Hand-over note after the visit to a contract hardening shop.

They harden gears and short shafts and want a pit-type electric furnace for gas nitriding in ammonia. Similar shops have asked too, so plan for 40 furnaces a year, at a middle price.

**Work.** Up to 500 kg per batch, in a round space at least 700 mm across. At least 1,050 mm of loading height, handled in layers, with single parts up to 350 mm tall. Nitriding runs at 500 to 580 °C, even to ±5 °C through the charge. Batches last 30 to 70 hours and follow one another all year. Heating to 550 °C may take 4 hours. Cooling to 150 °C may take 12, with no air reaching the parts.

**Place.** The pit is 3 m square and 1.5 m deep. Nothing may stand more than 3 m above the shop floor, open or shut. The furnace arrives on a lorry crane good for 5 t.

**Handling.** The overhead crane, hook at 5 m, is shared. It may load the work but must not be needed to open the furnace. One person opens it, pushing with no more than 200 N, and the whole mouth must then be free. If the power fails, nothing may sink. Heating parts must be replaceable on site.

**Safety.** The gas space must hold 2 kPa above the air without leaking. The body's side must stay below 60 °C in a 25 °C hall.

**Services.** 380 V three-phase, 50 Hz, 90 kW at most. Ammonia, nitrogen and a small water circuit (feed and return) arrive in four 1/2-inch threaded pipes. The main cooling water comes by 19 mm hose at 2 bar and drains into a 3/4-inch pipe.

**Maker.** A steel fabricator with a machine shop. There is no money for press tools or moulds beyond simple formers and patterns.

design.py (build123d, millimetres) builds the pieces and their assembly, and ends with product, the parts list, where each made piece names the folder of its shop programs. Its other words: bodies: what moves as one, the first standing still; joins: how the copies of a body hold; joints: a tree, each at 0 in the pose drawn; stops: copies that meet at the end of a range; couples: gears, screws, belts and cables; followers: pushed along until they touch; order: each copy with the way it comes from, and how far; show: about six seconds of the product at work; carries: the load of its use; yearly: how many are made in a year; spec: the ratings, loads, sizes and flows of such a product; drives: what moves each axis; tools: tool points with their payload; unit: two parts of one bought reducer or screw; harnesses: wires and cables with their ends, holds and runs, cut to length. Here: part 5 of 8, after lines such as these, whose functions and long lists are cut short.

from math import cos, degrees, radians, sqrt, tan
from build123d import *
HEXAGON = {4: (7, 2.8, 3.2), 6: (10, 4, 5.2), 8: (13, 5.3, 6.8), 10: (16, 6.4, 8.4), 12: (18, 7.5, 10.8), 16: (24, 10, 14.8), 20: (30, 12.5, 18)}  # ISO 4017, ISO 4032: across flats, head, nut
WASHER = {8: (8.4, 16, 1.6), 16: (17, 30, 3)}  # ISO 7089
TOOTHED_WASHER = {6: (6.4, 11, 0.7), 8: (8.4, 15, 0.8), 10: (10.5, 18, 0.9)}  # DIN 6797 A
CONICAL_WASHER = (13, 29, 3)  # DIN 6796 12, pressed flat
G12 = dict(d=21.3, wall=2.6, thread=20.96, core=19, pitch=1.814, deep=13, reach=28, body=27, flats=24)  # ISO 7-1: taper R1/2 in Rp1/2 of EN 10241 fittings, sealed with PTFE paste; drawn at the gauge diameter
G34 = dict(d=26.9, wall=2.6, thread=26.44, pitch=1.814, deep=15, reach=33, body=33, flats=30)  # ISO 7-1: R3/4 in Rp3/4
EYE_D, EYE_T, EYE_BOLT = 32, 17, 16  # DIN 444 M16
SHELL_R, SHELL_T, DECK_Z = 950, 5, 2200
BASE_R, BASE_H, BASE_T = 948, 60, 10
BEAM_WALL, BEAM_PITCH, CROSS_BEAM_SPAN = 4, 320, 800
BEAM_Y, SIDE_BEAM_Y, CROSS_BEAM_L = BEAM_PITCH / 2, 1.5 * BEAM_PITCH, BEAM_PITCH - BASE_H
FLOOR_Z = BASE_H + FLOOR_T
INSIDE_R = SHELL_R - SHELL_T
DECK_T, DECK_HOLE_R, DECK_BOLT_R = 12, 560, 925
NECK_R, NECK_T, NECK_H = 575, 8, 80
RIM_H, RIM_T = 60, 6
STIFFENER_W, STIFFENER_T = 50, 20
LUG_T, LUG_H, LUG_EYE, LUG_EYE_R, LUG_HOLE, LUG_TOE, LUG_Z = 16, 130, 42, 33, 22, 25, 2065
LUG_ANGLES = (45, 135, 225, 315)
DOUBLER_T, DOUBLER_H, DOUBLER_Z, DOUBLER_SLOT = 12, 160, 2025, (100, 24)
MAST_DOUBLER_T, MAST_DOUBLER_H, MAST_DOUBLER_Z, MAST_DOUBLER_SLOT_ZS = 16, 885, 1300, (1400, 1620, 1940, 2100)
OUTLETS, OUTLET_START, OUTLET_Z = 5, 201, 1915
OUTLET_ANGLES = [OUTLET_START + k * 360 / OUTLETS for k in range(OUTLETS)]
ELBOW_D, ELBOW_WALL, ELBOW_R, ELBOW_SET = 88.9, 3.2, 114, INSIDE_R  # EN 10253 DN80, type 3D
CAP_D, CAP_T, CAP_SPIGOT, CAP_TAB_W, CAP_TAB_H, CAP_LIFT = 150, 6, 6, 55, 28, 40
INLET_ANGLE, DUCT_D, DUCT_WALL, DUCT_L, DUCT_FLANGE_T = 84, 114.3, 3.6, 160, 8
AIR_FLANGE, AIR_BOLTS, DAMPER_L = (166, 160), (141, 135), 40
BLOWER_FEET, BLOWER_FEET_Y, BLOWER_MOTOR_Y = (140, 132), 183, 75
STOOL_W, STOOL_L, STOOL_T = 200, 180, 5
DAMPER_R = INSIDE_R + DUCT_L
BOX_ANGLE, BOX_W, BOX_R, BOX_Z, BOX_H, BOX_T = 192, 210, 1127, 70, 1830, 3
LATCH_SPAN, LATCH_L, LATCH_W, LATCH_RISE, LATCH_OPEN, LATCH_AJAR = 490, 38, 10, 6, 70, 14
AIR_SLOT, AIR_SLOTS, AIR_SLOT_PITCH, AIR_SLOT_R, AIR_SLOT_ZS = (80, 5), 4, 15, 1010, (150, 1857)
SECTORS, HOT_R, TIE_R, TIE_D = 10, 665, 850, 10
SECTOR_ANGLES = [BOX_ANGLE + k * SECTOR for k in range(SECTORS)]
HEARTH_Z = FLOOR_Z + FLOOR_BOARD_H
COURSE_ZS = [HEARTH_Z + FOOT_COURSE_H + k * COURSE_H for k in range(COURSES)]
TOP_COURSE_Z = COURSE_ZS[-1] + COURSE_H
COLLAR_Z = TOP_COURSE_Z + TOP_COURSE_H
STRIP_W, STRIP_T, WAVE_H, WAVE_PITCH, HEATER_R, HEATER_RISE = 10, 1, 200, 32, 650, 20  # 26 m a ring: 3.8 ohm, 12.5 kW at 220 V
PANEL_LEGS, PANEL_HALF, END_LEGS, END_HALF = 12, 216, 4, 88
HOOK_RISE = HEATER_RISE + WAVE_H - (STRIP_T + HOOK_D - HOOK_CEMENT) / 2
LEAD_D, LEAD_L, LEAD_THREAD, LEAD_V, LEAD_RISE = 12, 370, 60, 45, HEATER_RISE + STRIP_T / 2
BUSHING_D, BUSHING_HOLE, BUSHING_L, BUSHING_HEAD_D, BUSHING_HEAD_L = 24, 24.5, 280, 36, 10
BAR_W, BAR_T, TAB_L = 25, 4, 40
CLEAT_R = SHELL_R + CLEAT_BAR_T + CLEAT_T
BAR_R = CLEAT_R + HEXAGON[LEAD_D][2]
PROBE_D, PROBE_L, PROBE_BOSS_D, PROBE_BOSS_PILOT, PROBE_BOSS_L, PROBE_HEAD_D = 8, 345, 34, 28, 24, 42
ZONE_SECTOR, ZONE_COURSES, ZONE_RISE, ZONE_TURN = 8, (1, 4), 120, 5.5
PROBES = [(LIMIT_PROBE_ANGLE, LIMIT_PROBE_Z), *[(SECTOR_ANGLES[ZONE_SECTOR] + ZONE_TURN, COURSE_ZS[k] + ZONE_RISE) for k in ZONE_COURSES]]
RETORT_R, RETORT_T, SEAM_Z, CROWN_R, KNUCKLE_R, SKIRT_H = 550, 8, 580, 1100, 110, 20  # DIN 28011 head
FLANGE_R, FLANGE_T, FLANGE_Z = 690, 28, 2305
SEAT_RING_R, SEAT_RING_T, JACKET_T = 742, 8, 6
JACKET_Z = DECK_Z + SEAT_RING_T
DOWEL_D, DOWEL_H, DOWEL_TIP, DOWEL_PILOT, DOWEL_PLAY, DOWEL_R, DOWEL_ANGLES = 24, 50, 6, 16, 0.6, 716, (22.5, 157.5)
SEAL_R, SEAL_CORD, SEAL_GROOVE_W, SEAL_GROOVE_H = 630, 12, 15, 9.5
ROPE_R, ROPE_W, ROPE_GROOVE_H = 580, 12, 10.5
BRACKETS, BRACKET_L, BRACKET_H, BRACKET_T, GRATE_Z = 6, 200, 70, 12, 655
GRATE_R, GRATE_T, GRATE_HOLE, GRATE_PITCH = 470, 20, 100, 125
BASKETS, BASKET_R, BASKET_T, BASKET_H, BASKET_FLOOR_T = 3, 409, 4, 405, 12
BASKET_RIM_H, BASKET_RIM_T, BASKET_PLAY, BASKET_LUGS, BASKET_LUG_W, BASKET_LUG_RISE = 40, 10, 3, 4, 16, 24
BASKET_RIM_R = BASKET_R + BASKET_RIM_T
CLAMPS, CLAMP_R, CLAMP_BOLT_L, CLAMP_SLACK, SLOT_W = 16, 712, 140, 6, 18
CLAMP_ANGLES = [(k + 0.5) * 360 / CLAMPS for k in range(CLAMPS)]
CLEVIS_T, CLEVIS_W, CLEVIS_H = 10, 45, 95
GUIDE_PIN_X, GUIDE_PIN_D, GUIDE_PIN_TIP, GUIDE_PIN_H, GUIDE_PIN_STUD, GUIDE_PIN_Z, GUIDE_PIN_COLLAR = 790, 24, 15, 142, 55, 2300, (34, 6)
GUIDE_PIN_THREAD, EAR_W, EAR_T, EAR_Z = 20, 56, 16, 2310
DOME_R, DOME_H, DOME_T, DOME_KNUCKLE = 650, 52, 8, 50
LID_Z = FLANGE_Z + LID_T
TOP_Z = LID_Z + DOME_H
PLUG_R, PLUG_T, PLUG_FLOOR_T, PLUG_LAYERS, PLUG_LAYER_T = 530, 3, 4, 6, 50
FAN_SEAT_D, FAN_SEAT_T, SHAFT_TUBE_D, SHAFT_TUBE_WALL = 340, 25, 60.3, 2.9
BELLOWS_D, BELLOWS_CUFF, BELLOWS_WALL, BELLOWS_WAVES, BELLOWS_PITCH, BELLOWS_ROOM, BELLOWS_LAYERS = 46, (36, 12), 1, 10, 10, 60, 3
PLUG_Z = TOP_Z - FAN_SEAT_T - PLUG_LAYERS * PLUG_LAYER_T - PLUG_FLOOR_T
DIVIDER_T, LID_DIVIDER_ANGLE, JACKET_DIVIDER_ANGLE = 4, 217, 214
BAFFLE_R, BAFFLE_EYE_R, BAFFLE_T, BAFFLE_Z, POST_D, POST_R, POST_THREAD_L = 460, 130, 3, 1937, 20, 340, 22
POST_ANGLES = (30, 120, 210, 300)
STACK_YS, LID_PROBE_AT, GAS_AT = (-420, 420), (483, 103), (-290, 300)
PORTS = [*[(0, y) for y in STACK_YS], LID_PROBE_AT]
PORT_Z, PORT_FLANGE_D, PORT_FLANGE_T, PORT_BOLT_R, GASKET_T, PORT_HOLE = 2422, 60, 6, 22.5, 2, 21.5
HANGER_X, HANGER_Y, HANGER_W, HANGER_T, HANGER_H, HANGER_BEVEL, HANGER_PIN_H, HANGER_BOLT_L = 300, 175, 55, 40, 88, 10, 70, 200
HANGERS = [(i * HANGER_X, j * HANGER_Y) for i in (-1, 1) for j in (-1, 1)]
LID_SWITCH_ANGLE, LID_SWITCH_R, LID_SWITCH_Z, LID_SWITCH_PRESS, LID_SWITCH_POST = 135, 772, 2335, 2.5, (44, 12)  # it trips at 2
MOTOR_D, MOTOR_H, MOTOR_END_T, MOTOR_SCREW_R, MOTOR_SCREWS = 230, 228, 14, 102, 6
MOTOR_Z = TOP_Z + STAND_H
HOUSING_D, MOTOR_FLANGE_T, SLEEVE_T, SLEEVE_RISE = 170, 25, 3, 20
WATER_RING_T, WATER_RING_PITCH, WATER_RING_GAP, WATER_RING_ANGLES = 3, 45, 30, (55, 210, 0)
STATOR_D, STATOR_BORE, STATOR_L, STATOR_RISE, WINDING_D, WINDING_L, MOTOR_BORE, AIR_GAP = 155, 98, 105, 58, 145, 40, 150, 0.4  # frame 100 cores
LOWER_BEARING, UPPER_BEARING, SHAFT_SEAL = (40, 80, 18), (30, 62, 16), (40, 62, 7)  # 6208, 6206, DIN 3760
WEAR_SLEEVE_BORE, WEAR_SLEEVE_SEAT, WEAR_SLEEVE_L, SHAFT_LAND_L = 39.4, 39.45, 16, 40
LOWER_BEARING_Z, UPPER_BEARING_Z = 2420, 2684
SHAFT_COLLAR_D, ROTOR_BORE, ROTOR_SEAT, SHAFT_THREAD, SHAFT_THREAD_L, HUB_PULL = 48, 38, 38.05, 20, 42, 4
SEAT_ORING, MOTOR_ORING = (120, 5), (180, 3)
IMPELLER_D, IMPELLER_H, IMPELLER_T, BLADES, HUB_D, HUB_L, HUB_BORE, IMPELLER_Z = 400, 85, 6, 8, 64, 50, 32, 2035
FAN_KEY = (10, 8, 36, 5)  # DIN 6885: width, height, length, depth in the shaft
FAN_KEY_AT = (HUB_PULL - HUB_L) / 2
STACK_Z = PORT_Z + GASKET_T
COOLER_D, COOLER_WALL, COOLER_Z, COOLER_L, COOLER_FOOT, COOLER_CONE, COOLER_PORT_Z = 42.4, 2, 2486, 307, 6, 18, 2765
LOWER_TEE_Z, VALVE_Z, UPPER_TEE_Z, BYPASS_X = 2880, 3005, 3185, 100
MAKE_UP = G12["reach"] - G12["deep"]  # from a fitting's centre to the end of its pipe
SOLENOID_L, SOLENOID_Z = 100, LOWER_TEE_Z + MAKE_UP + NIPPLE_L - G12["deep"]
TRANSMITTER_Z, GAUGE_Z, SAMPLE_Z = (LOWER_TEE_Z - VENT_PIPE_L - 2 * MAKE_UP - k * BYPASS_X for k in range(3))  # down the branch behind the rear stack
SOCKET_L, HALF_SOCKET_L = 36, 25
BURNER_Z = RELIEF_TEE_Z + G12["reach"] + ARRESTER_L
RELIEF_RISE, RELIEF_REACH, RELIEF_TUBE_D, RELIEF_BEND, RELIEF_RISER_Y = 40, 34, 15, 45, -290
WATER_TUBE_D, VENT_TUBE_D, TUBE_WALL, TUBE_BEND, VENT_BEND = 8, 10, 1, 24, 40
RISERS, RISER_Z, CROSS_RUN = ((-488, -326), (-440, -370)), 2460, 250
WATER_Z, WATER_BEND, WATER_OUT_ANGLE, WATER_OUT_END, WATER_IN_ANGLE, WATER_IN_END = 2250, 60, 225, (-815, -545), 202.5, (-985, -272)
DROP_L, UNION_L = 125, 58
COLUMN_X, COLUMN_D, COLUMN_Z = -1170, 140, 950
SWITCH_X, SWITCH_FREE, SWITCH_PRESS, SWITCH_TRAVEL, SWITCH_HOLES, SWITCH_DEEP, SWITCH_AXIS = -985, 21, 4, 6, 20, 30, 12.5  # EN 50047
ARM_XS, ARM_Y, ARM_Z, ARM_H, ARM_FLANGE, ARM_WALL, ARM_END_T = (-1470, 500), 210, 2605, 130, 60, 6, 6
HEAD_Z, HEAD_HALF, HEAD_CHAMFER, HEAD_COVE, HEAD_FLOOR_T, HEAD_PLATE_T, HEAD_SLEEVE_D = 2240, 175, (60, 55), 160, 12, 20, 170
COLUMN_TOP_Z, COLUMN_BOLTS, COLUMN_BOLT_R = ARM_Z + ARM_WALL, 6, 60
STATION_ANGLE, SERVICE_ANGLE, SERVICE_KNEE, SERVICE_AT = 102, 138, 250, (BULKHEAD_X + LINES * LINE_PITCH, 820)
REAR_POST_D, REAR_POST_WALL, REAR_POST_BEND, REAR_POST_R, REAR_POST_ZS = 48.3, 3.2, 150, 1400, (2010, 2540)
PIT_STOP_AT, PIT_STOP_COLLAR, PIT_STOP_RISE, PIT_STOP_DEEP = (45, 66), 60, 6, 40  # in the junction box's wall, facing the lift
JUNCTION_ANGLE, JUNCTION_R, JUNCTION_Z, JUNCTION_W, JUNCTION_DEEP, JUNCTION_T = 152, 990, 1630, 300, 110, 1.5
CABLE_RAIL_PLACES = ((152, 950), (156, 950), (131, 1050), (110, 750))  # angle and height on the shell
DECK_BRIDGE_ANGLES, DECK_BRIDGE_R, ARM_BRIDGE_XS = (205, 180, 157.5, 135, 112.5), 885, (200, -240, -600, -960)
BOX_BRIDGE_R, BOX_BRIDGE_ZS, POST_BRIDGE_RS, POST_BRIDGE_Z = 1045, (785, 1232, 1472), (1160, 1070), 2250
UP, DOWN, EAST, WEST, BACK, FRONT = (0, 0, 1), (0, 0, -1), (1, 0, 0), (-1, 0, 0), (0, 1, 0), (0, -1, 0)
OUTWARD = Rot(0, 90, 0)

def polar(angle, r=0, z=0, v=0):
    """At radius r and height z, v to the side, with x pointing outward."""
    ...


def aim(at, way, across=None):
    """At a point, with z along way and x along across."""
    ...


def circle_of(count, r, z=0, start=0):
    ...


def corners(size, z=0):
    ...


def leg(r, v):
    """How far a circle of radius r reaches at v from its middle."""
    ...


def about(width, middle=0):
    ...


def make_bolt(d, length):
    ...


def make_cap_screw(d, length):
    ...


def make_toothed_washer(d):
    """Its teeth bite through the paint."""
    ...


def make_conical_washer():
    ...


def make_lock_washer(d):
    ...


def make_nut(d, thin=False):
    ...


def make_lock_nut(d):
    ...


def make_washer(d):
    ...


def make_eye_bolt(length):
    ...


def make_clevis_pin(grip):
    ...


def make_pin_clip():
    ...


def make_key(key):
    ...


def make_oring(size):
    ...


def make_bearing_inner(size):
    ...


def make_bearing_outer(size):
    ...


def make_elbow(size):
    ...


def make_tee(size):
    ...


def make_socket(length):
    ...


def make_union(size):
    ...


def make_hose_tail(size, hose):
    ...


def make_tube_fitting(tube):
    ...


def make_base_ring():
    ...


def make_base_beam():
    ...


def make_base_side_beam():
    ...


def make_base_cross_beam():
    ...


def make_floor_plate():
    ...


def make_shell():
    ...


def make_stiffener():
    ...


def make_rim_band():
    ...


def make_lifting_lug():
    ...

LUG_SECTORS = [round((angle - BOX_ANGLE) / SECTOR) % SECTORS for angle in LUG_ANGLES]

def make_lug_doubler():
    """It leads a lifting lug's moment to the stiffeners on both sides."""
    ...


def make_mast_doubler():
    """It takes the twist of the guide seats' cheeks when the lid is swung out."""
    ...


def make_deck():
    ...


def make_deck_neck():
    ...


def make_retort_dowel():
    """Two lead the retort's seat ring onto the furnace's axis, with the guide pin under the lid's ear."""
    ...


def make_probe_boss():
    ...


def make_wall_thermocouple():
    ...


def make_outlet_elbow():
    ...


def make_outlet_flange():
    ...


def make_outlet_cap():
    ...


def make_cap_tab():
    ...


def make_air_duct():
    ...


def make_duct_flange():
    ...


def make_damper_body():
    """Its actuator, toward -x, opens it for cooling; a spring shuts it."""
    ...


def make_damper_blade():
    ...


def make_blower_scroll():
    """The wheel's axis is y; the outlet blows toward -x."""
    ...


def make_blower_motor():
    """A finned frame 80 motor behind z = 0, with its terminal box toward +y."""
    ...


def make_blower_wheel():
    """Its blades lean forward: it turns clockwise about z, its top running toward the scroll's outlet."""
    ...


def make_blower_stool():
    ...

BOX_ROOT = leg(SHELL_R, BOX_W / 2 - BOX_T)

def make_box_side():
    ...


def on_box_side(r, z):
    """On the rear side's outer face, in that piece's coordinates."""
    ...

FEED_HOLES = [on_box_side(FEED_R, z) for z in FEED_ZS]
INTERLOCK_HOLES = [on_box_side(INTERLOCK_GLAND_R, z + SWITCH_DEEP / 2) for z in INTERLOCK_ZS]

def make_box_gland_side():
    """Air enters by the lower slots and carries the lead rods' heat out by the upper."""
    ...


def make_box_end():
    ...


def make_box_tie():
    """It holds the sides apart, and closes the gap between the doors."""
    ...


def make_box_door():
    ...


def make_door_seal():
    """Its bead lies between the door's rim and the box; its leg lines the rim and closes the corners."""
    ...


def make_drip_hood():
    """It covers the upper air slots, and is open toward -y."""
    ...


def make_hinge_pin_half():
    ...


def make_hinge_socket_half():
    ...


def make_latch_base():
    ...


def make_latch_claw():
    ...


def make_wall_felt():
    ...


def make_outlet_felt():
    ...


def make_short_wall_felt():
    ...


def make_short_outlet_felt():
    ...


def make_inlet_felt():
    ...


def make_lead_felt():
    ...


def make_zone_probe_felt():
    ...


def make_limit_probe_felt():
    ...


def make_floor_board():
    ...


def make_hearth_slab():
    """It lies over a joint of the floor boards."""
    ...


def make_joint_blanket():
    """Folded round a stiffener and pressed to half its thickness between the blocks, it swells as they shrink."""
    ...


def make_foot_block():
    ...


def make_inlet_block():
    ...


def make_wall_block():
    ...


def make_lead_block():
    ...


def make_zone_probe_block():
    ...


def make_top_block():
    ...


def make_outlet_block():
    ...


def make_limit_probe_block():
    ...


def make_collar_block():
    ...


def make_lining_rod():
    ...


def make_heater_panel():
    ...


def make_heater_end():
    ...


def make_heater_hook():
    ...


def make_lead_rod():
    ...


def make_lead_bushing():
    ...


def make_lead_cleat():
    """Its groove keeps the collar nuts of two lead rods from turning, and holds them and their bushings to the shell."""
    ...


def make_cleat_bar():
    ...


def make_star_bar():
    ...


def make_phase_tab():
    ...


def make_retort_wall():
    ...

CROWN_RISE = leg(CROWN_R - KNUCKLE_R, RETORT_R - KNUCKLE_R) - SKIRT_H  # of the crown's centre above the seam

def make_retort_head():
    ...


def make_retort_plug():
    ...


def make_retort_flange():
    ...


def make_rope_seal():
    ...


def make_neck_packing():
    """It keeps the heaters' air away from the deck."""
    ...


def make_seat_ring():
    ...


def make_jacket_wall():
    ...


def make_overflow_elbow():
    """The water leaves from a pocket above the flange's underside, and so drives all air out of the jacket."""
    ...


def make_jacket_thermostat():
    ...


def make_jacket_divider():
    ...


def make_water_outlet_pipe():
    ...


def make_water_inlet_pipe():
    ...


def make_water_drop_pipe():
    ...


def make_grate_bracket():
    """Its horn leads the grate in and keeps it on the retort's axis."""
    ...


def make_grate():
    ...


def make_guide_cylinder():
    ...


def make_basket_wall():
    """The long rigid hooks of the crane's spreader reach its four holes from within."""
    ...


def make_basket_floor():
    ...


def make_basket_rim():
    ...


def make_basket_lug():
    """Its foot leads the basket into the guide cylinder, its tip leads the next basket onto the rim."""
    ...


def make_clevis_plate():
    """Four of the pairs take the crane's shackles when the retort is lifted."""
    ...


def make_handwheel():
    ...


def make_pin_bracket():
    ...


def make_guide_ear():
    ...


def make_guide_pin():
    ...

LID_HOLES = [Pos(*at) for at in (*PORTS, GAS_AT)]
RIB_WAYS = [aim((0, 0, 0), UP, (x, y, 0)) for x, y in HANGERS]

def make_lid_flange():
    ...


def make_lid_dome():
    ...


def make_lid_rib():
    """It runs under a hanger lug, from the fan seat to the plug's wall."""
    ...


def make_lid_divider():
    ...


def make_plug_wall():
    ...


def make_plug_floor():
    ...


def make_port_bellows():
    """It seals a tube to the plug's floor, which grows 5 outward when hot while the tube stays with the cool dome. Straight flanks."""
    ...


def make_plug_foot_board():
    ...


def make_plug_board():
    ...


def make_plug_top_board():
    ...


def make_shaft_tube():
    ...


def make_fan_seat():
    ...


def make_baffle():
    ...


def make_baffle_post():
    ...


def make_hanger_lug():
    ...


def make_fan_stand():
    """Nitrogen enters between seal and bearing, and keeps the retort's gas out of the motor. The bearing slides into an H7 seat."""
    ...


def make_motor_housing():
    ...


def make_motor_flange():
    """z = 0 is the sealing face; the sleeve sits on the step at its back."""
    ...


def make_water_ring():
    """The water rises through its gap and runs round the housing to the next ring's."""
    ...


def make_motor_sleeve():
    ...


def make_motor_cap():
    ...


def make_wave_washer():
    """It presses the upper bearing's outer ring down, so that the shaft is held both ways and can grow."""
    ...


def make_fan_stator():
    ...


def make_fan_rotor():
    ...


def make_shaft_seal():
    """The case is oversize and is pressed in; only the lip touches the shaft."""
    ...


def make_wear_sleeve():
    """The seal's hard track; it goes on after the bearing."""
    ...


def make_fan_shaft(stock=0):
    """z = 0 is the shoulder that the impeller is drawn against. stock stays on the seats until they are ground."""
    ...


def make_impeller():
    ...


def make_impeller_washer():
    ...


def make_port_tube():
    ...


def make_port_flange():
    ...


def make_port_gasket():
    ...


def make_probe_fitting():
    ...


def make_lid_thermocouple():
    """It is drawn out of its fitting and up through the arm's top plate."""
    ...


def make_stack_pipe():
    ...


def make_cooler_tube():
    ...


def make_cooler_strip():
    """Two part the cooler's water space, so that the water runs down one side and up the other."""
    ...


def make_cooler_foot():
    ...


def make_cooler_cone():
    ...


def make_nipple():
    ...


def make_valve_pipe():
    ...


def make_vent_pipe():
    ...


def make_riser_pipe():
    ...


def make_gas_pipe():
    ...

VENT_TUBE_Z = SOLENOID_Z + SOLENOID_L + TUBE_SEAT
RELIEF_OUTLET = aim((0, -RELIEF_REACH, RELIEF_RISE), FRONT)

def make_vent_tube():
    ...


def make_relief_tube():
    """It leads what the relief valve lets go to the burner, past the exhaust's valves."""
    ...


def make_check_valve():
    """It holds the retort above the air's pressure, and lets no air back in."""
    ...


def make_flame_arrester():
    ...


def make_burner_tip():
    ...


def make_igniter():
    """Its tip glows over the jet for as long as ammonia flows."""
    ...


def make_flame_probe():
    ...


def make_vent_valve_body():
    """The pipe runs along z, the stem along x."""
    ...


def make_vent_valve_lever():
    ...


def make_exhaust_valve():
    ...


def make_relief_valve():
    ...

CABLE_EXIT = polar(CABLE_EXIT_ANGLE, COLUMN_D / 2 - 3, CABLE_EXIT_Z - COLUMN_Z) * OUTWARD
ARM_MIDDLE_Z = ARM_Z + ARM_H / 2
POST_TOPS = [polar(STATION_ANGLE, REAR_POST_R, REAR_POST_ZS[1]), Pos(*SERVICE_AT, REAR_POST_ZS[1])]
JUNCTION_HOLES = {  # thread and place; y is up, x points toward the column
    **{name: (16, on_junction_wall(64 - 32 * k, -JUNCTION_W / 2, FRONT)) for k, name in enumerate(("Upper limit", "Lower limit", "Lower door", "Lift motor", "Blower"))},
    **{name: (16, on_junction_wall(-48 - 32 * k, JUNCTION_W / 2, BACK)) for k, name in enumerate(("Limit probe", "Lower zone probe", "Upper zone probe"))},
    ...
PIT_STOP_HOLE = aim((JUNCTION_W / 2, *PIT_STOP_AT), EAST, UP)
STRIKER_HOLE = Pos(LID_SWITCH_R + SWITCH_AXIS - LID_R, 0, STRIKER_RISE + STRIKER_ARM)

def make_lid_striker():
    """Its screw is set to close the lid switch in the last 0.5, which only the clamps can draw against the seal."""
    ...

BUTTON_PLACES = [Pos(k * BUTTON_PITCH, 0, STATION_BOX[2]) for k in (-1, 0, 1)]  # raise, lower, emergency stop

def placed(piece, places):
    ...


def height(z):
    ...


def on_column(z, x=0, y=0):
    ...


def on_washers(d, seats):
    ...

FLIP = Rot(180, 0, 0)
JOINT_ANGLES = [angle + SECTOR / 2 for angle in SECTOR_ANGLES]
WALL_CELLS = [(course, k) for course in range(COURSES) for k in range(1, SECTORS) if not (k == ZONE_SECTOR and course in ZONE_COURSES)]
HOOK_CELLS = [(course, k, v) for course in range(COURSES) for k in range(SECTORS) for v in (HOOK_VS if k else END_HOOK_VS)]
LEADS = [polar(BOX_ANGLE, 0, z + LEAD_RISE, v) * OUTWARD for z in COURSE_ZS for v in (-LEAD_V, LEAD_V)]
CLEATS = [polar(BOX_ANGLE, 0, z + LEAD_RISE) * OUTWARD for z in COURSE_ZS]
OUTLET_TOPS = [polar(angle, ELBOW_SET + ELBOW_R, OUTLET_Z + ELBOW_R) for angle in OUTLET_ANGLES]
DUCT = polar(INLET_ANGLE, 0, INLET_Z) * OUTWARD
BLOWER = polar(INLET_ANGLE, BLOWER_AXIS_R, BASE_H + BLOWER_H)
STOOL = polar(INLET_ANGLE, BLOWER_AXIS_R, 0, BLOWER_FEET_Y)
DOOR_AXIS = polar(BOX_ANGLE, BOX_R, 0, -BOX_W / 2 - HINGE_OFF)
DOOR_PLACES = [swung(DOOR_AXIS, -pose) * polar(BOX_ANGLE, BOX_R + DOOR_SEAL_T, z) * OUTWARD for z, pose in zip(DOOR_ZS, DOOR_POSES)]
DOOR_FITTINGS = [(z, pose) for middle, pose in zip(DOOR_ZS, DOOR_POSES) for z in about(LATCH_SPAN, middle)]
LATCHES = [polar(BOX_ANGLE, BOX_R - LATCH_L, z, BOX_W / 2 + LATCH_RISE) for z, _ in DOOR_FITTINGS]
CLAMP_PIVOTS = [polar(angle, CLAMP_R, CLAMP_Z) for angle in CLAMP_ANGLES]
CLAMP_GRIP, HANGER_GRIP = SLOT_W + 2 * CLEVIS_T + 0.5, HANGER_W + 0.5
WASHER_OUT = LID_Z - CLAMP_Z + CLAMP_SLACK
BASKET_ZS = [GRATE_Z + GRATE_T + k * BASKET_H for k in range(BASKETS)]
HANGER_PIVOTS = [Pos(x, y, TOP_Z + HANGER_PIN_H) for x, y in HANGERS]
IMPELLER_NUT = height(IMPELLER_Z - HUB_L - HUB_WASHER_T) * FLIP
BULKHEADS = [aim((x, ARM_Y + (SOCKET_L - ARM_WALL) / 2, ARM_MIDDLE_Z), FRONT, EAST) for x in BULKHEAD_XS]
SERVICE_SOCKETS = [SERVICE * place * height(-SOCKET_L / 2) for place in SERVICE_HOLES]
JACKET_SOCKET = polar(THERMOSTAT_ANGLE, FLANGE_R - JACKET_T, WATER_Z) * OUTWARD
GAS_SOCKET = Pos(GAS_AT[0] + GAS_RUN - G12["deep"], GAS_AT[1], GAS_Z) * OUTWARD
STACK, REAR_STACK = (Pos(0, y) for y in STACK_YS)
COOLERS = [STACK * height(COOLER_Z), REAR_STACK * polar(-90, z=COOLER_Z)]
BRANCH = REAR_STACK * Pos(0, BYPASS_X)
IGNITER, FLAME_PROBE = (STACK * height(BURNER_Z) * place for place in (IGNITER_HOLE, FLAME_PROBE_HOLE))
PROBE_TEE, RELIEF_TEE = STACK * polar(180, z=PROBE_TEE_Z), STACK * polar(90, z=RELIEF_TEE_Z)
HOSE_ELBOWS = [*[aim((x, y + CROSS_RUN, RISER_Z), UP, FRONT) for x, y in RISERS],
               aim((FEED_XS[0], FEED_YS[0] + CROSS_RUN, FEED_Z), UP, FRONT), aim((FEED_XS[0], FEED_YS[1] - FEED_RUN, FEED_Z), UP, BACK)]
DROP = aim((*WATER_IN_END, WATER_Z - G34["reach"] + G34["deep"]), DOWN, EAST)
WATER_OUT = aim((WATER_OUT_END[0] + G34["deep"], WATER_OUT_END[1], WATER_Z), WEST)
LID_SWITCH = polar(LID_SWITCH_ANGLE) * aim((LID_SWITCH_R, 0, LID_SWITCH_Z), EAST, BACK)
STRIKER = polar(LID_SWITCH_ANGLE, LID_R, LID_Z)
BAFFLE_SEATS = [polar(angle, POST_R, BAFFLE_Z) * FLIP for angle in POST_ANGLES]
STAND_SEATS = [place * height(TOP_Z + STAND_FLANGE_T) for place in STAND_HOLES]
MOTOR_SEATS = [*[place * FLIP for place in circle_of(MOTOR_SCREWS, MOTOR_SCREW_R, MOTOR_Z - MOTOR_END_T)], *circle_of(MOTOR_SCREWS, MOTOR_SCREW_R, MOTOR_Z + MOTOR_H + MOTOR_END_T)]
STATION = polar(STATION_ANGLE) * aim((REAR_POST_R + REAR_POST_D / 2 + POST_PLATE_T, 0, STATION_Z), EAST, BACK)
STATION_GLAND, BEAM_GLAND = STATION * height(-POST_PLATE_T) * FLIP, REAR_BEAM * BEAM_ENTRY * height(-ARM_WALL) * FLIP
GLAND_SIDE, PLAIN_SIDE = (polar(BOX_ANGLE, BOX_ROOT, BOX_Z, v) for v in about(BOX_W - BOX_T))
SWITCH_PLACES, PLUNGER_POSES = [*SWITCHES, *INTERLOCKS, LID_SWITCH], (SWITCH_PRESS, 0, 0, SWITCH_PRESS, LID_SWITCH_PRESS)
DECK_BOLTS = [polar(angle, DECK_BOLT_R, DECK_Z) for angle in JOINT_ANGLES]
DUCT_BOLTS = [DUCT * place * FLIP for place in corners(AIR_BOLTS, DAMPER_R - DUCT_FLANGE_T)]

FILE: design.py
JUNCTION = polar(JUNCTION_ANGLE) * aim((JUNCTION_R, 0, JUNCTION_Z), EAST, BACK)
ENTRIES = {name: JUNCTION * place for name, (_, place) in JUNCTION_HOLES.items()}
PIT_STOP = JUNCTION * PIT_STOP_HOLE
BUTTON_SEATS = [*[STATION * place for place in BUTTON_PLACES], PIT_STOP * height(PIT_STOP_RISE)]
MOTOR_GLANDS = [ENTRIES[name] for name in ("Lift motor", "Blower")]
PROBE_GLANDS = [*[ENTRIES[name] for name in ("Limit probe", "Lower zone probe", "Upper zone probe", "Swing home", "Water flow")], BEAM_GLAND]
SIGNAL_GLANDS = [*[ENTRIES[name] for name in ("Lower limit", "Upper limit", "Lower door", "Upper door")], *[GLAND_SIDE * place for place in INTERLOCK_HOLES], STATION_GLAND, ENTRIES["Damper"]]
BUNDLE_GLANDS = [*[ENTRIES[name] for name in ("Cabinet power", "Cabinet signals", "Lid")], on_column(COLUMN_Z) * CABLE_EXIT, on_column(COLUMN_TOP_Z + HEAD_PLATE_T)]
FEED_GLANDS = [GLAND_SIDE * place for place in FEED_HOLES]
SMALL_NUTS = [*[place * height(-JUNCTION_T) for place in (*MOTOR_GLANDS, *PROBE_GLANDS[:5], *SIGNAL_GLANDS[:4], SIGNAL_GLANDS[7])], *[place * height(-BOX_T) for place in SIGNAL_GLANDS[4:6]]]
SWITCH_GLANDS = [place * aim((0, -55, SWITCH_DEEP / 2), FRONT, EAST) for place in SWITCH_PLACES]
CABLE_RAILS = [polar(angle, SHELL_R, z) * OUTWARD for angle, z in CABLE_RAIL_PLACES]
BRIDGES = [*[polar(angle, DECK_BRIDGE_R, DECK_Z) * polar(90) for angle in DECK_BRIDGE_ANGLES],
           *[aim((x, ARM_WALL - ARM_Y, ARM_MIDDLE_Z + 10), BACK, EAST) for x in ARM_BRIDGE_XS],
           *[GLAND_SIDE * on_box_side(BOX_BRIDGE_R, z) * height(-BOX_T) * FLIP * polar(90) for z in BOX_BRIDGE_ZS],
           *[polar(angle, r, REAR_POST_ZS[0] + REAR_POST_D / 2) for angle, r in zip((STATION_ANGLE, SERVICE_ANGLE), POST_BRIDGE_RS)],
           *[top * polar(angle, REAR_POST_D / 2, POST_BRIDGE_Z - REAR_POST_ZS[1]) * OUTWARD for top, angle in zip(POST_TOPS, (180, 270))]]

if __name__ == "__main__":
    assembly = Compound(children=[
        Rot(0, 0, 90) * make_base_ring(),  # Base ring-1
        *placed(make_base_beam(), [polar(angle, 0, BASE_H / 2, BEAM_Y) for angle in (180, 0)]),  # Base beam
        *placed(make_base_side_beam(), [polar(angle, 0, BASE_H / 2, SIDE_BEAM_Y) for angle in (180, 0)]),  # Base side beam
        *placed(make_base_cross_beam(), [Pos(x, k * BEAM_PITCH, BASE_H / 2) * polar(90) for x in about(CROSS_BEAM_SPAN) for k in (-1, 0, 1)]),  # Base cross beam
        height(BASE_H) * make_floor_plate(),  # Floor plate-1
        height(FLOOR_Z) * make_shell(),  # Shell-1
        *placed(make_stiffener(), [polar(angle, leg(INSIDE_R, STIFFENER_T / 2), FLOOR_Z) for angle in JOINT_ANGLES]),  # Stiffener
        polar(90, z=DECK_Z - RIM_H) * make_rim_band(),  # Rim band-1
        *placed(make_lifting_lug(), [polar(angle, SHELL_R, LUG_Z) for angle in LUG_ANGLES]),  # Lifting lug
        *placed(make_lug_doubler(), [polar(SECTOR_ANGLES[k], z=DOUBLER_Z) for k in LUG_SECTORS]),  # Lug doubler
        polar(BOX_ANGLE, z=MAST_DOUBLER_Z) * make_mast_doubler(),  # Mast doubler-1
        height(DECK_Z - DECK_T) * make_deck(),  # Deck-1
        height(DECK_Z - DECK_T - NECK_H) * make_deck_neck(),  # Deck neck-1
        *placed(make_retort_dowel(), [polar(angle, DOWEL_R, DECK_Z) for angle in DOWEL_ANGLES]),  # Retort dowel
        *placed(make_toothed_washer(10), DECK_BOLTS),  # Deck washer
        *placed(make_bolt(10, 30), [place * height(TOOTHED_WASHER[10][2]) for place in DECK_BOLTS]),  # Deck bolt
        *placed(make_probe_boss(), [polar(angle, INSIDE_R, z) * OUTWARD for angle, z in PROBES]),  # Probe boss
        *placed(make_wall_thermocouple(), [polar(angle, INSIDE_R + PROBE_BOSS_L, z) * OUTWARD for angle, z in PROBES]),  # Wall thermocouple

        *placed(make_outlet_elbow(), [polar(angle, ELBOW_SET, OUTLET_Z) for angle in OUTLET_ANGLES]),  # Outlet elbow
        *placed(make_outlet_flange(), OUTLET_TOPS),  # Outlet flange
        *placed(make_outlet_cap(), [top * height(CAP_T) for top in OUTLET_TOPS]),  # Outlet cap
        *placed(make_cap_tab(), [Pos(top.position) * height(2 * CAP_T) for top in OUTLET_TOPS]),  # Cap tab
        DUCT * height(INSIDE_R) * make_air_duct(),  # Air duct-1
        DUCT * height(DAMPER_R - DUCT_FLANGE_T) * make_duct_flange(),  # Duct flange-1
        DUCT * height(DAMPER_R) * make_damper_body(),  # Damper body-1
        DUCT * height(DAMPER_R + DAMPER_L / 2) * make_damper_blade(),  # Damper blade-1
        *placed(make_toothed_washer(6), DUCT_BOLTS),  # Duct washer
        *placed(make_bolt(6, 65), [place * height(TOOTHED_WASHER[6][2]) for place in DUCT_BOLTS]),  # Duct bolt
        *placed(make_lock_nut(6), [DUCT * place for place in corners(AIR_BOLTS, DAMPER_R + DAMPER_L + 5)]),  # Duct nut

        BLOWER * make_blower_scroll(),  # Blower scroll-1
        BLOWER * aim((0, BLOWER_MOTOR_Y, 0), FRONT, EAST) * make_blower_motor(),  # Blower motor-1
        BLOWER * aim((0, 0, 0), BACK) * make_blower_wheel(),  # Blower wheel-1
        STOOL * make_blower_stool(),  # Blower stool-1
        *placed(make_bolt(8, 25), [STOOL * place for place in corners(BLOWER_FEET, BASE_H + 6)]),  # Blower bolt
        *placed(make_lock_nut(8), [STOOL * place * FLIP for place in corners(BLOWER_FEET, BASE_H - STOOL_T)]),  # Blower nut

        GLAND_SIDE * make_box_gland_side(),  # Box gland side-1
        PLAIN_SIDE * make_box_side(),  # Box side-1
        *placed(make_box_end(), [polar(BOX_ANGLE, BOX_ROOT, z) for z in (BOX_Z, BOX_Z + BOX_H - BOX_T)]),  # Box end
        polar(BOX_ANGLE, BOX_R, BOX_Z + BOX_H / 2) * make_box_tie(),  # Box tie-1
        *placed(make_box_door(), DOOR_PLACES),  # Box door
        *placed(make_door_seal(), DOOR_PLACES),  # Door seal
        GLAND_SIDE * on_box_side(AIR_SLOT_R, AIR_SLOT_ZS[1]) * make_drip_hood(),  # Drip hood-1
        *placed(make_hinge_pin_half(), [DOOR_AXIS * height(z) for z, _ in DOOR_FITTINGS]),  # Hinge pin half
        *placed(make_hinge_socket_half(), [DOOR_AXIS * polar(-pose, z=z) for z, pose in DOOR_FITTINGS]),  # Hinge socket half
        *placed(make_latch_base(), LATCHES),  # Latch base
        *placed(make_latch_claw(), [place * polar(LATCH_AJAR * bool(pose)) for place, (_, pose) in zip(LATCHES, DOOR_FITTINGS)]),  # Latch claw

        *placed(make_lining_rod(), [polar(angle, TIE_R, FLOOR_Z) for angle in SECTOR_ANGLES]),  # Lining rod
        polar(BOX_ANGLE, z=FLOOR_Z) * make_lead_felt(),  # Lead felt-1
        polar(SECTOR_ANGLES[1], z=FLOOR_Z) * make_limit_probe_felt(),  # Limit probe felt-1
        polar(INLET_ANGLE, z=FLOOR_Z) * make_inlet_felt(),  # Inlet felt-1
        polar(SECTOR_ANGLES[ZONE_SECTOR], z=FLOOR_Z) * make_zone_probe_felt(),  # Zone probe felt-1
        *placed(make_outlet_felt(), [polar(SECTOR_ANGLES[k], z=FLOOR_Z) for k in (2, 4)]),  # Outlet felt
        polar(SECTOR_ANGLES[LUG_SECTORS[0]], z=FLOOR_Z) * make_short_outlet_felt(),  # Short outlet felt-1
        *placed(make_wall_felt(), [polar(SECTOR_ANGLES[k], z=FLOOR_Z) for k in (5, 9)]),  # Wall felt
        polar(SECTOR_ANGLES[LUG_SECTORS[-1]], z=FLOOR_Z) * make_short_wall_felt(),  # Short wall felt-1
        *placed(make_floor_board(), [polar(angle, z=FLOOR_Z) for angle in SECTOR_ANGLES]),  # Floor board
        *placed(make_hearth_slab(), [polar(angle, z=HEARTH_Z) for angle in JOINT_ANGLES]),  # Hearth slab
        *placed(make_joint_blanket(), [polar(angle, z=HEARTH_Z) for angle in JOINT_ANGLES]),  # Joint blanket
        *placed(make_foot_block(), [polar(angle, z=HEARTH_Z) for angle in SECTOR_ANGLES if angle % 360 != INLET_ANGLE]),  # Foot block
        polar(INLET_ANGLE, z=HEARTH_Z) * make_inlet_block(),  # Inlet block-1
        *placed(make_wall_block(), [polar(SECTOR_ANGLES[k], z=COURSE_ZS[course]) for course, k in WALL_CELLS]),  # Wall block
        *placed(make_lead_block(), [polar(BOX_ANGLE, z=z) for z in COURSE_ZS]),  # Lead block
        *placed(make_zone_probe_block(), [polar(SECTOR_ANGLES[ZONE_SECTOR], z=COURSE_ZS[course]) for course in ZONE_COURSES]),  # Zone probe block
        *placed(make_top_block(), [polar(angle, z=TOP_COURSE_Z) for angle in SECTOR_ANGLES[3::2]]),  # Top block
        *placed(make_outlet_block(), [polar(angle, z=TOP_COURSE_Z) for angle in SECTOR_ANGLES[::2]]),  # Outlet block
        polar(SECTOR_ANGLES[1], z=TOP_COURSE_Z) * make_limit_probe_block(),  # Limit probe block-1
        *placed(make_collar_block(), [polar(angle, z=COLLAR_Z) for angle in SECTOR_ANGLES]),  # Collar block
        *placed(make_heater_panel(), [polar(angle, HEATER_R, z + HEATER_RISE) for z in COURSE_ZS for angle in SECTOR_ANGLES[1:]]),  # Heater panel
        *placed(make_heater_end(), [polar(BOX_ANGLE, HEATER_R, z + HEATER_RISE, v) for z in COURSE_ZS for v in about(2 * (PANEL_HALF - END_HALF))]),  # Heater end
        *placed(make_heater_hook(), [polar(SECTOR_ANGLES[k], HOT_R, COURSE_ZS[course] + HOOK_RISE, v) * OUTWARD for course, k, v in HOOK_CELLS]),  # Heater hook
        *placed(make_lead_rod(), [lead * height(HEATER_R - STRIP_W / 2) for lead in LEADS]),  # Lead rod
        *placed(make_lead_bushing(), [lead * height(SHELL_R) for lead in LEADS]),  # Lead bushing
        *placed(make_nut(LEAD_D, thin=True), [lead * polar(90, z=SHELL_R + BUSHING_HEAD_L) for lead in LEADS]),  # Collar nut
        polar(BOX_ANGLE, SHELL_R, COURSE_ZS[0] + LEAD_RISE) * make_cleat_bar(),  # Cleat bar-1
        *placed(make_lead_cleat(), [place * polar(90, z=CLEAT_R) * FLIP for place in CLEATS]),  # Lead cleat
        *placed(make_washer(8), [place * height(CLEAT_R) for place in CLEATS]),  # Cleat washer
        *placed(make_bolt(8, 25), [place * height(CLEAT_R + WASHER[8][2]) for place in CLEATS]),  # Cleat bolt
        *placed(make_nut(LEAD_D), [lead * height(r) for r in (CLEAT_R, BAR_R + BAR_T + CONICAL_WASHER[2]) for lead in LEADS]),  # Terminal nut
        *placed(make_conical_washer(), [lead * height(BAR_R + BAR_T) for lead in LEADS]),  # Terminal washer
        *placed(make_star_bar(), [lead * height(BAR_R) for lead in LEADS[3::6]]),  # Star bar
        *placed(make_phase_tab(), [lead * height(BAR_R) for lead in LEADS[::2]]),  # Phase tab

        height(SEAM_Z) * make_retort_wall(),  # Retort wall-1
        height(SEAM_Z) * make_retort_head(),  # Retort head-1
        height(SEAM_Z + CROWN_RISE - CROWN_R) * make_retort_plug(),  # Retort plug-1
        height(FLANGE_Z - FLANGE_T) * make_retort_flange(),  # Retort flange-1
        height(DECK_Z) * make_seat_ring(),  # Seat ring-1
        height(JACKET_Z) * make_jacket_wall(),  # Jacket wall-1
        polar(JACKET_DIVIDER_ANGLE, RETORT_R, JACKET_Z) * make_jacket_divider(),  # Jacket divider-1
        polar(WATER_OUT_ANGLE, FLANGE_R - JACKET_T, WATER_Z) * polar(180) * make_overflow_elbow(),  # Overflow elbow-1
        JACKET_SOCKET * height(HALF_SOCKET_L) * make_jacket_thermostat(),  # Jacket thermostat-1
        height(FLANGE_Z - SEAL_GROOVE_H + SEAL_CORD / 2) * make_oring((2 * SEAL_R - SEAL_CORD, SEAL_CORD)),  # Lid seal-1
        height(FLANGE_Z - ROPE_GROOVE_H) * make_rope_seal(),  # Rope seal-1
        height(DECK_Z - DECK_T - NECK_H) * make_neck_packing(),  # Neck packing-1
        polar(WATER_OUT_ANGLE, FLANGE_R - JACKET_T, WATER_Z) * polar(-WATER_OUT_ANGLE) * make_water_outlet_pipe(),  # Water outlet pipe-1
        polar(WATER_IN_ANGLE, FLANGE_R - JACKET_T, WATER_Z) * polar(-WATER_IN_ANGLE) * make_water_inlet_pipe(),  # Water inlet pipe-1
        aim((*WATER_IN_END, WATER_Z), DOWN, EAST) * make_elbow(G34),  # Water elbow-1
        DROP * make_water_drop_pipe(),  # Water drop pipe-1
        *placed(make_union(G34), [WATER_OUT, DROP * height(DROP_L - G34["deep"])]),  # Water union
        DROP * height(DROP_L - G34["deep"] + UNION_L) * make_hose_tail(G34, 19),  # Water hose tail-1
        *placed(make_grate_bracket(), circle_of(BRACKETS, leg(RETORT_R - RETORT_T, BRACKET_T / 2), GRATE_Z)),  # Grate bracket
        height(GRATE_Z) * make_grate(),  # Grate-1
        height(GRATE_Z + GRATE_T) * make_guide_cylinder(),  # Guide cylinder-1
        *placed(make_basket_floor(), [height(z) for z in BASKET_ZS]),  # Basket floor
        *placed(make_basket_wall(), [height(z + BASKET_FLOOR_T) for z in BASKET_ZS]),  # Basket wall
        *placed(make_basket_rim(), [height(z + BASKET_H - BASKET_RIM_H) for z in BASKET_ZS]),  # Basket rim
        *placed(make_basket_lug(), [place for z in BASKET_ZS for place in circle_of(BASKET_LUGS, BASKET_RIM_R, z + BASKET_H)]),  # Basket lug

        *placed(make_clevis_plate(), [polar(angle, leg(FLANGE_R, SLOT_W / 2), JACKET_Z, v) for angle in CLAMP_ANGLES for v in about(SLOT_W + CLEVIS_T)]),  # Clevis plate
        *placed(make_clevis_pin(CLAMP_GRIP), [pivot * aim((0, -SLOT_W / 2 - CLEVIS_T, 0), BACK, EAST) for pivot in CLAMP_PIVOTS]),  # Clamp pin
        *placed(make_pin_clip(), [pivot * aim((0, CLAMP_GRIP - SLOT_W / 2 - CLEVIS_T, 0), BACK, DOWN) for pivot in CLAMP_PIVOTS]),  # Clamp pin clip
        *placed(make_eye_bolt(CLAMP_BOLT_L), [pivot * OUTWARD for pivot in CLAMP_PIVOTS]),  # Swing bolt
        *placed(make_washer(EYE_BOLT), [pivot * OUTWARD * height(WASHER_OUT) for pivot in CLAMP_PIVOTS]),  # Clamp washer
        *placed(make_handwheel(), [pivot * OUTWARD * height(WASHER_OUT + WASHER[EYE_BOLT][2]) for pivot in CLAMP_PIVOTS]),  # Handwheel
        Pos(GUIDE_PIN_X, 0, GUIDE_PIN_Z - EAR_T) * make_pin_bracket(),  # Pin bracket-1
        Pos(GUIDE_PIN_X, 0, GUIDE_PIN_Z) * make_guide_pin(),  # Guide pin-1
        *placed(make_nut(GUIDE_PIN_THREAD), [Pos(GUIDE_PIN_X, 0, GUIDE_PIN_Z - EAR_T - k * HEXAGON[GUIDE_PIN_THREAD][2]) for k in (1, 2)]),  # Guide pin nut

        height(FLANGE_Z) * make_lid_flange(),  # Lid flange-1
        height(LID_Z) * make_lid_dome(),  # Lid dome-1
        polar(LID_DIVIDER_ANGLE, PLUG_R, LID_Z) * make_lid_divider(),  # Lid divider-1
        Pos(GUIDE_PIN_X, 0, EAR_Z) * make_guide_ear(),  # Guide ear-1
        STRIKER * make_lid_striker(),  # Lid striker-1
        LID_SWITCH * aim((0, SWITCH_FREE - LID_SWITCH_PRESS + HEXAGON[10][1], SWITCH_AXIS), FRONT) * make_bolt(10, 40),  # Striker screw-1
        STRIKER * STRIKER_HOLE * make_nut(10),  # Striker nut-1
        height(PLUG_Z + PLUG_FLOOR_T) * make_plug_wall(),  # Plug wall-1
        height(PLUG_Z) * make_plug_floor(),  # Plug floor-1
        *placed(make_plug_foot_board(), [height(PLUG_Z + PLUG_FLOOR_T + k * PLUG_LAYER_T) for k in range(BELLOWS_LAYERS)]),  # Plug foot board
        *placed(make_plug_board(), [height(PLUG_Z + PLUG_FLOOR_T + k * PLUG_LAYER_T) for k in range(BELLOWS_LAYERS, PLUG_LAYERS - 1)]),  # Plug board
        *placed(make_port_bellows(), [place * height(PLUG_Z) for place in LID_HOLES]),  # Port bellows
        height(TOP_Z - FAN_SEAT_T - PLUG_LAYER_T) * make_plug_top_board(),  # Plug top board-1
        *placed(make_lid_rib(), [way * height(TOP_Z - DOME_T) for way in RIB_WAYS]),  # Lid rib
        height(PLUG_Z) * make_shaft_tube(),  # Shaft tube-1
        height(TOP_Z - FAN_SEAT_T) * make_fan_seat(),  # Fan seat-1
        height(BAFFLE_Z) * make_baffle(),  # Baffle-1
        *placed(make_baffle_post(), [polar(angle, POST_R, BAFFLE_Z + BAFFLE_T) for angle in POST_ANGLES]),  # Baffle post
        *placed(make_lock_washer(10), BAFFLE_SEATS),  # Baffle washer
        *placed(make_bolt(10, 20), on_washers(10, BAFFLE_SEATS)),  # Baffle bolt
        *placed(make_hanger_lug(), [Pos(x, y, TOP_Z) for x, y in HANGERS]),  # Hanger lug
        *placed(make_eye_bolt(HANGER_BOLT_L), [pivot * polar(90) for pivot in HANGER_PIVOTS]),  # Hanger bolt
        *placed(make_clevis_pin(HANGER_GRIP), [pivot * OUTWARD * height(-HANGER_W / 2) for pivot in HANGER_PIVOTS]),  # Hanger pin
        *placed(make_pin_clip(), [pivot * OUTWARD * height(HANGER_GRIP - HANGER_W / 2) for pivot in HANGER_PIVOTS]),  # Hanger pin clip
        *placed(make_nut(EYE_BOLT), [Pos(x, y, z) for z in (ARM_Z - HEXAGON[EYE_BOLT][2], ARM_Z + ARM_WALL) for x, y in HANGERS]),  # Hanger nut

        height(TOP_Z) * make_fan_stand(),  # Fan stand-1
        height(TOP_Z - SEAT_ORING[1] / 4) * make_oring(SEAT_ORING),  # Fan seat O-ring-1
        *placed(make_lock_washer(10), STAND_SEATS),  # Fan stand washer
        *placed(make_bolt(10, 25), on_washers(10, STAND_SEATS)),  # Fan stand bolt
        height(MOTOR_Z) * make_motor_housing(),  # Motor housing-1
        *placed(make_motor_flange(), [height(MOTOR_Z), height(MOTOR_Z + MOTOR_H) * FLIP]),  # Motor flange
        *placed(make_water_ring(), [polar(angle, z=MOTOR_Z + MOTOR_H / 2 + k * WATER_RING_PITCH) for k, angle in enumerate(WATER_RING_ANGLES, -1)]),  # Water ring
        height(MOTOR_Z + SLEEVE_RISE) * make_motor_sleeve(),  # Motor sleeve-1
        height(MOTOR_Z + MOTOR_H) * make_motor_cap(),  # Motor cap-1
        *placed(make_oring(MOTOR_ORING), [height(z) for z in about(MOTOR_H - MOTOR_ORING[1] / 2, MOTOR_Z + MOTOR_H / 2)]),  # Motor O-ring
        *placed(make_lock_washer(8), MOTOR_SEATS),  # Motor washer
        *placed(make_cap_screw(8, 25), on_washers(8, MOTOR_SEATS)),  # Motor screw
        height(MOTOR_Z + STATOR_RISE) * make_fan_stator(),  # Fan stator-1
        height(MOTOR_Z + STATOR_RISE) * make_fan_rotor(),  # Fan rotor-1
        height(IMPELLER_Z) * make_fan_shaft(),  # Fan shaft-1
        height(TOP_Z) * make_shaft_seal(),  # Shaft seal-1
        height(TOP_Z - WEAR_SLEEVE_L / 2) * make_wear_sleeve(),  # Wear sleeve-1
        height(LOWER_BEARING_Z) * make_bearing_inner(LOWER_BEARING),  # Lower bearing inner-1
        height(LOWER_BEARING_Z) * make_bearing_outer(LOWER_BEARING),  # Lower bearing outer-1
        height(UPPER_BEARING_Z) * make_bearing_inner(UPPER_BEARING),  # Upper bearing inner-1
        height(UPPER_BEARING_Z) * make_bearing_outer(UPPER_BEARING),  # Upper bearing outer-1
        height(UPPER_BEARING_Z + UPPER_BEARING[2]) * make_wave_washer(),  # Wave washer-1
        height(IMPELLER_Z) * make_impeller(),  # Impeller-1
        Pos(HUB_BORE / 2 - FAN_KEY[3], 0, IMPELLER_Z + FAN_KEY_AT) * make_key(FAN_KEY),  # Impeller key-1
        height(IMPELLER_Z - HUB_L) * FLIP * make_impeller_washer(),  # Impeller washer-1
        IMPELLER_NUT * make_nut(SHAFT_THREAD),  # Impeller nut-1
        IMPELLER_NUT * height(HEXAGON[SHAFT_THREAD][2]) * make_nut(SHAFT_THREAD, thin=True),  # Impeller locknut-1

        *placed(make_port_tube(), [Pos(*at, PLUG_Z) for at in PORTS]),  # Port tube
        *placed(make_port_flange(), [*[Pos(*at, PORT_Z - PORT_FLANGE_T) for at in PORTS], *[Pos(0, y, STACK_Z) for y in STACK_YS]]),  # Port flange
        *placed(make_port_gasket(), [Pos(*at, PORT_Z) for at in PORTS]),  # Port gasket
        *placed(make_bolt(6, 25), [Pos(*at) * place for at in PORTS for place in circle_of(4, PORT_BOLT_R, STACK_Z + PORT_FLANGE_T, 45)]),  # Port bolt
        *placed(make_nut(6), [Pos(*at) * place * FLIP for at in PORTS for place in circle_of(4, PORT_BOLT_R, PORT_Z - PORT_FLANGE_T, 45)]),  # Port nut
        Pos(*LID_PROBE_AT, STACK_Z) * make_probe_fitting(),  # Probe fitting-1
        Pos(*LID_PROBE_AT, STACK_Z) * make_lid_thermocouple(),  # Lid thermocouple-1
        *placed(make_stack_pipe(), [Pos(0, y, STACK_Z) for y in STACK_YS]),  # Stack pipe
        *placed(make_cooler_foot(), [Pos(0, y, COOLER_Z - COOLER_FOOT) for y in STACK_YS]),  # Cooler foot
        *placed(make_cooler_tube(), COOLERS),  # Cooler tube
        *placed(make_cooler_strip(), [cooler * place for cooler in COOLERS for place in circle_of(2, G12["d"] / 2, start=45)]),  # Cooler strip
        *placed(make_cooler_cone(), [Pos(0, y, COOLER_Z + COOLER_L) for y in STACK_YS]),  # Cooler cone
        *placed(make_tee(G12), [STACK * height(z) for z in (LOWER_TEE_Z, UPPER_TEE_Z)]),  # Pipe tee
        *placed(make_valve_pipe(), [STACK * height(z + MAKE_UP) for z in (LOWER_TEE_Z, UPPER_TEE_Z)]),  # Valve pipe
        STACK * polar(-90, z=VALVE_Z) * make_vent_valve_body(),  # Vent valve body-1
        STACK * polar(-90, z=VALVE_Z) * make_vent_valve_lever(),  # Vent valve lever-1
        *placed(make_vent_pipe(), [STACK * height(VALVE_Z + MAKE_UP), BRANCH * height(TRANSMITTER_Z + MAKE_UP)]),  # Vent pipe
        STACK * height(BURNER_Z) * make_burner_tip(),  # Burner tip-1
        IGNITER * make_igniter(),  # Igniter-1
        FLAME_PROBE * make_flame_probe(),  # Flame probe-1
        PROBE_TEE * height(G12["reach"]) * make_check_valve(),  # Check valve-1
        RELIEF_TEE * height(G12["reach"]) * make_flame_arrester(),  # Flame arrester-1
        STACK * Pos(MAKE_UP, 0, LOWER_TEE_Z) * OUTWARD * make_nipple(),  # Nipple-1
        STACK * Pos(BYPASS_X, 0, LOWER_TEE_Z + MAKE_UP) * make_nipple(),  # Nipple-2
        REAR_STACK * height(LOWER_TEE_Z + MAKE_UP) * make_nipple(),  # Nipple-3
        STACK * Pos(BYPASS_X, 0, SOLENOID_Z) * make_exhaust_valve(),  # Exhaust valve-1
        STACK * Pos(BYPASS_X, 0, VENT_TUBE_Z) * make_vent_tube(),  # Vent tube-1
        *placed(make_tube_fitting(VENT_TUBE_D), [STACK * Pos(BYPASS_X, 0, SOLENOID_Z + SOLENOID_L), STACK * Pos(G12["reach"], 0, UPPER_TEE_Z) * OUTWARD]),  # Vent tube fitting
        *placed(make_socket(SOCKET_L), [GAS_SOCKET, *BULKHEADS, *SERVICE_SOCKETS]),  # Pipe socket
        REAR_STACK * height(SOLENOID_Z) * make_relief_valve(),  # Relief valve-1
        *placed(make_tube_fitting(RELIEF_TUBE_D), [REAR_STACK * height(SOLENOID_Z) * RELIEF_OUTLET, RELIEF_TEE * OUTWARD * height(G12["reach"])]),  # Relief tube fitting
        height(SOLENOID_Z + RELIEF_RISE) * make_relief_tube(),  # Relief tube-1
        Pos(*GAS_AT, PLUG_Z) * make_gas_pipe(),  # Gas pipe-1
        *placed(make_riser_pipe(), [Pos(*at, TOP_Z - DOME_T) for at in RISERS]),  # Riser pipe
        *placed(make_elbow(G12), HOSE_ELBOWS),  # Pipe elbow
        *placed(make_elbow(G12), [aim((*at, RISER_Z), DOWN, BACK) for at in RISERS]),  # Pipe elbow
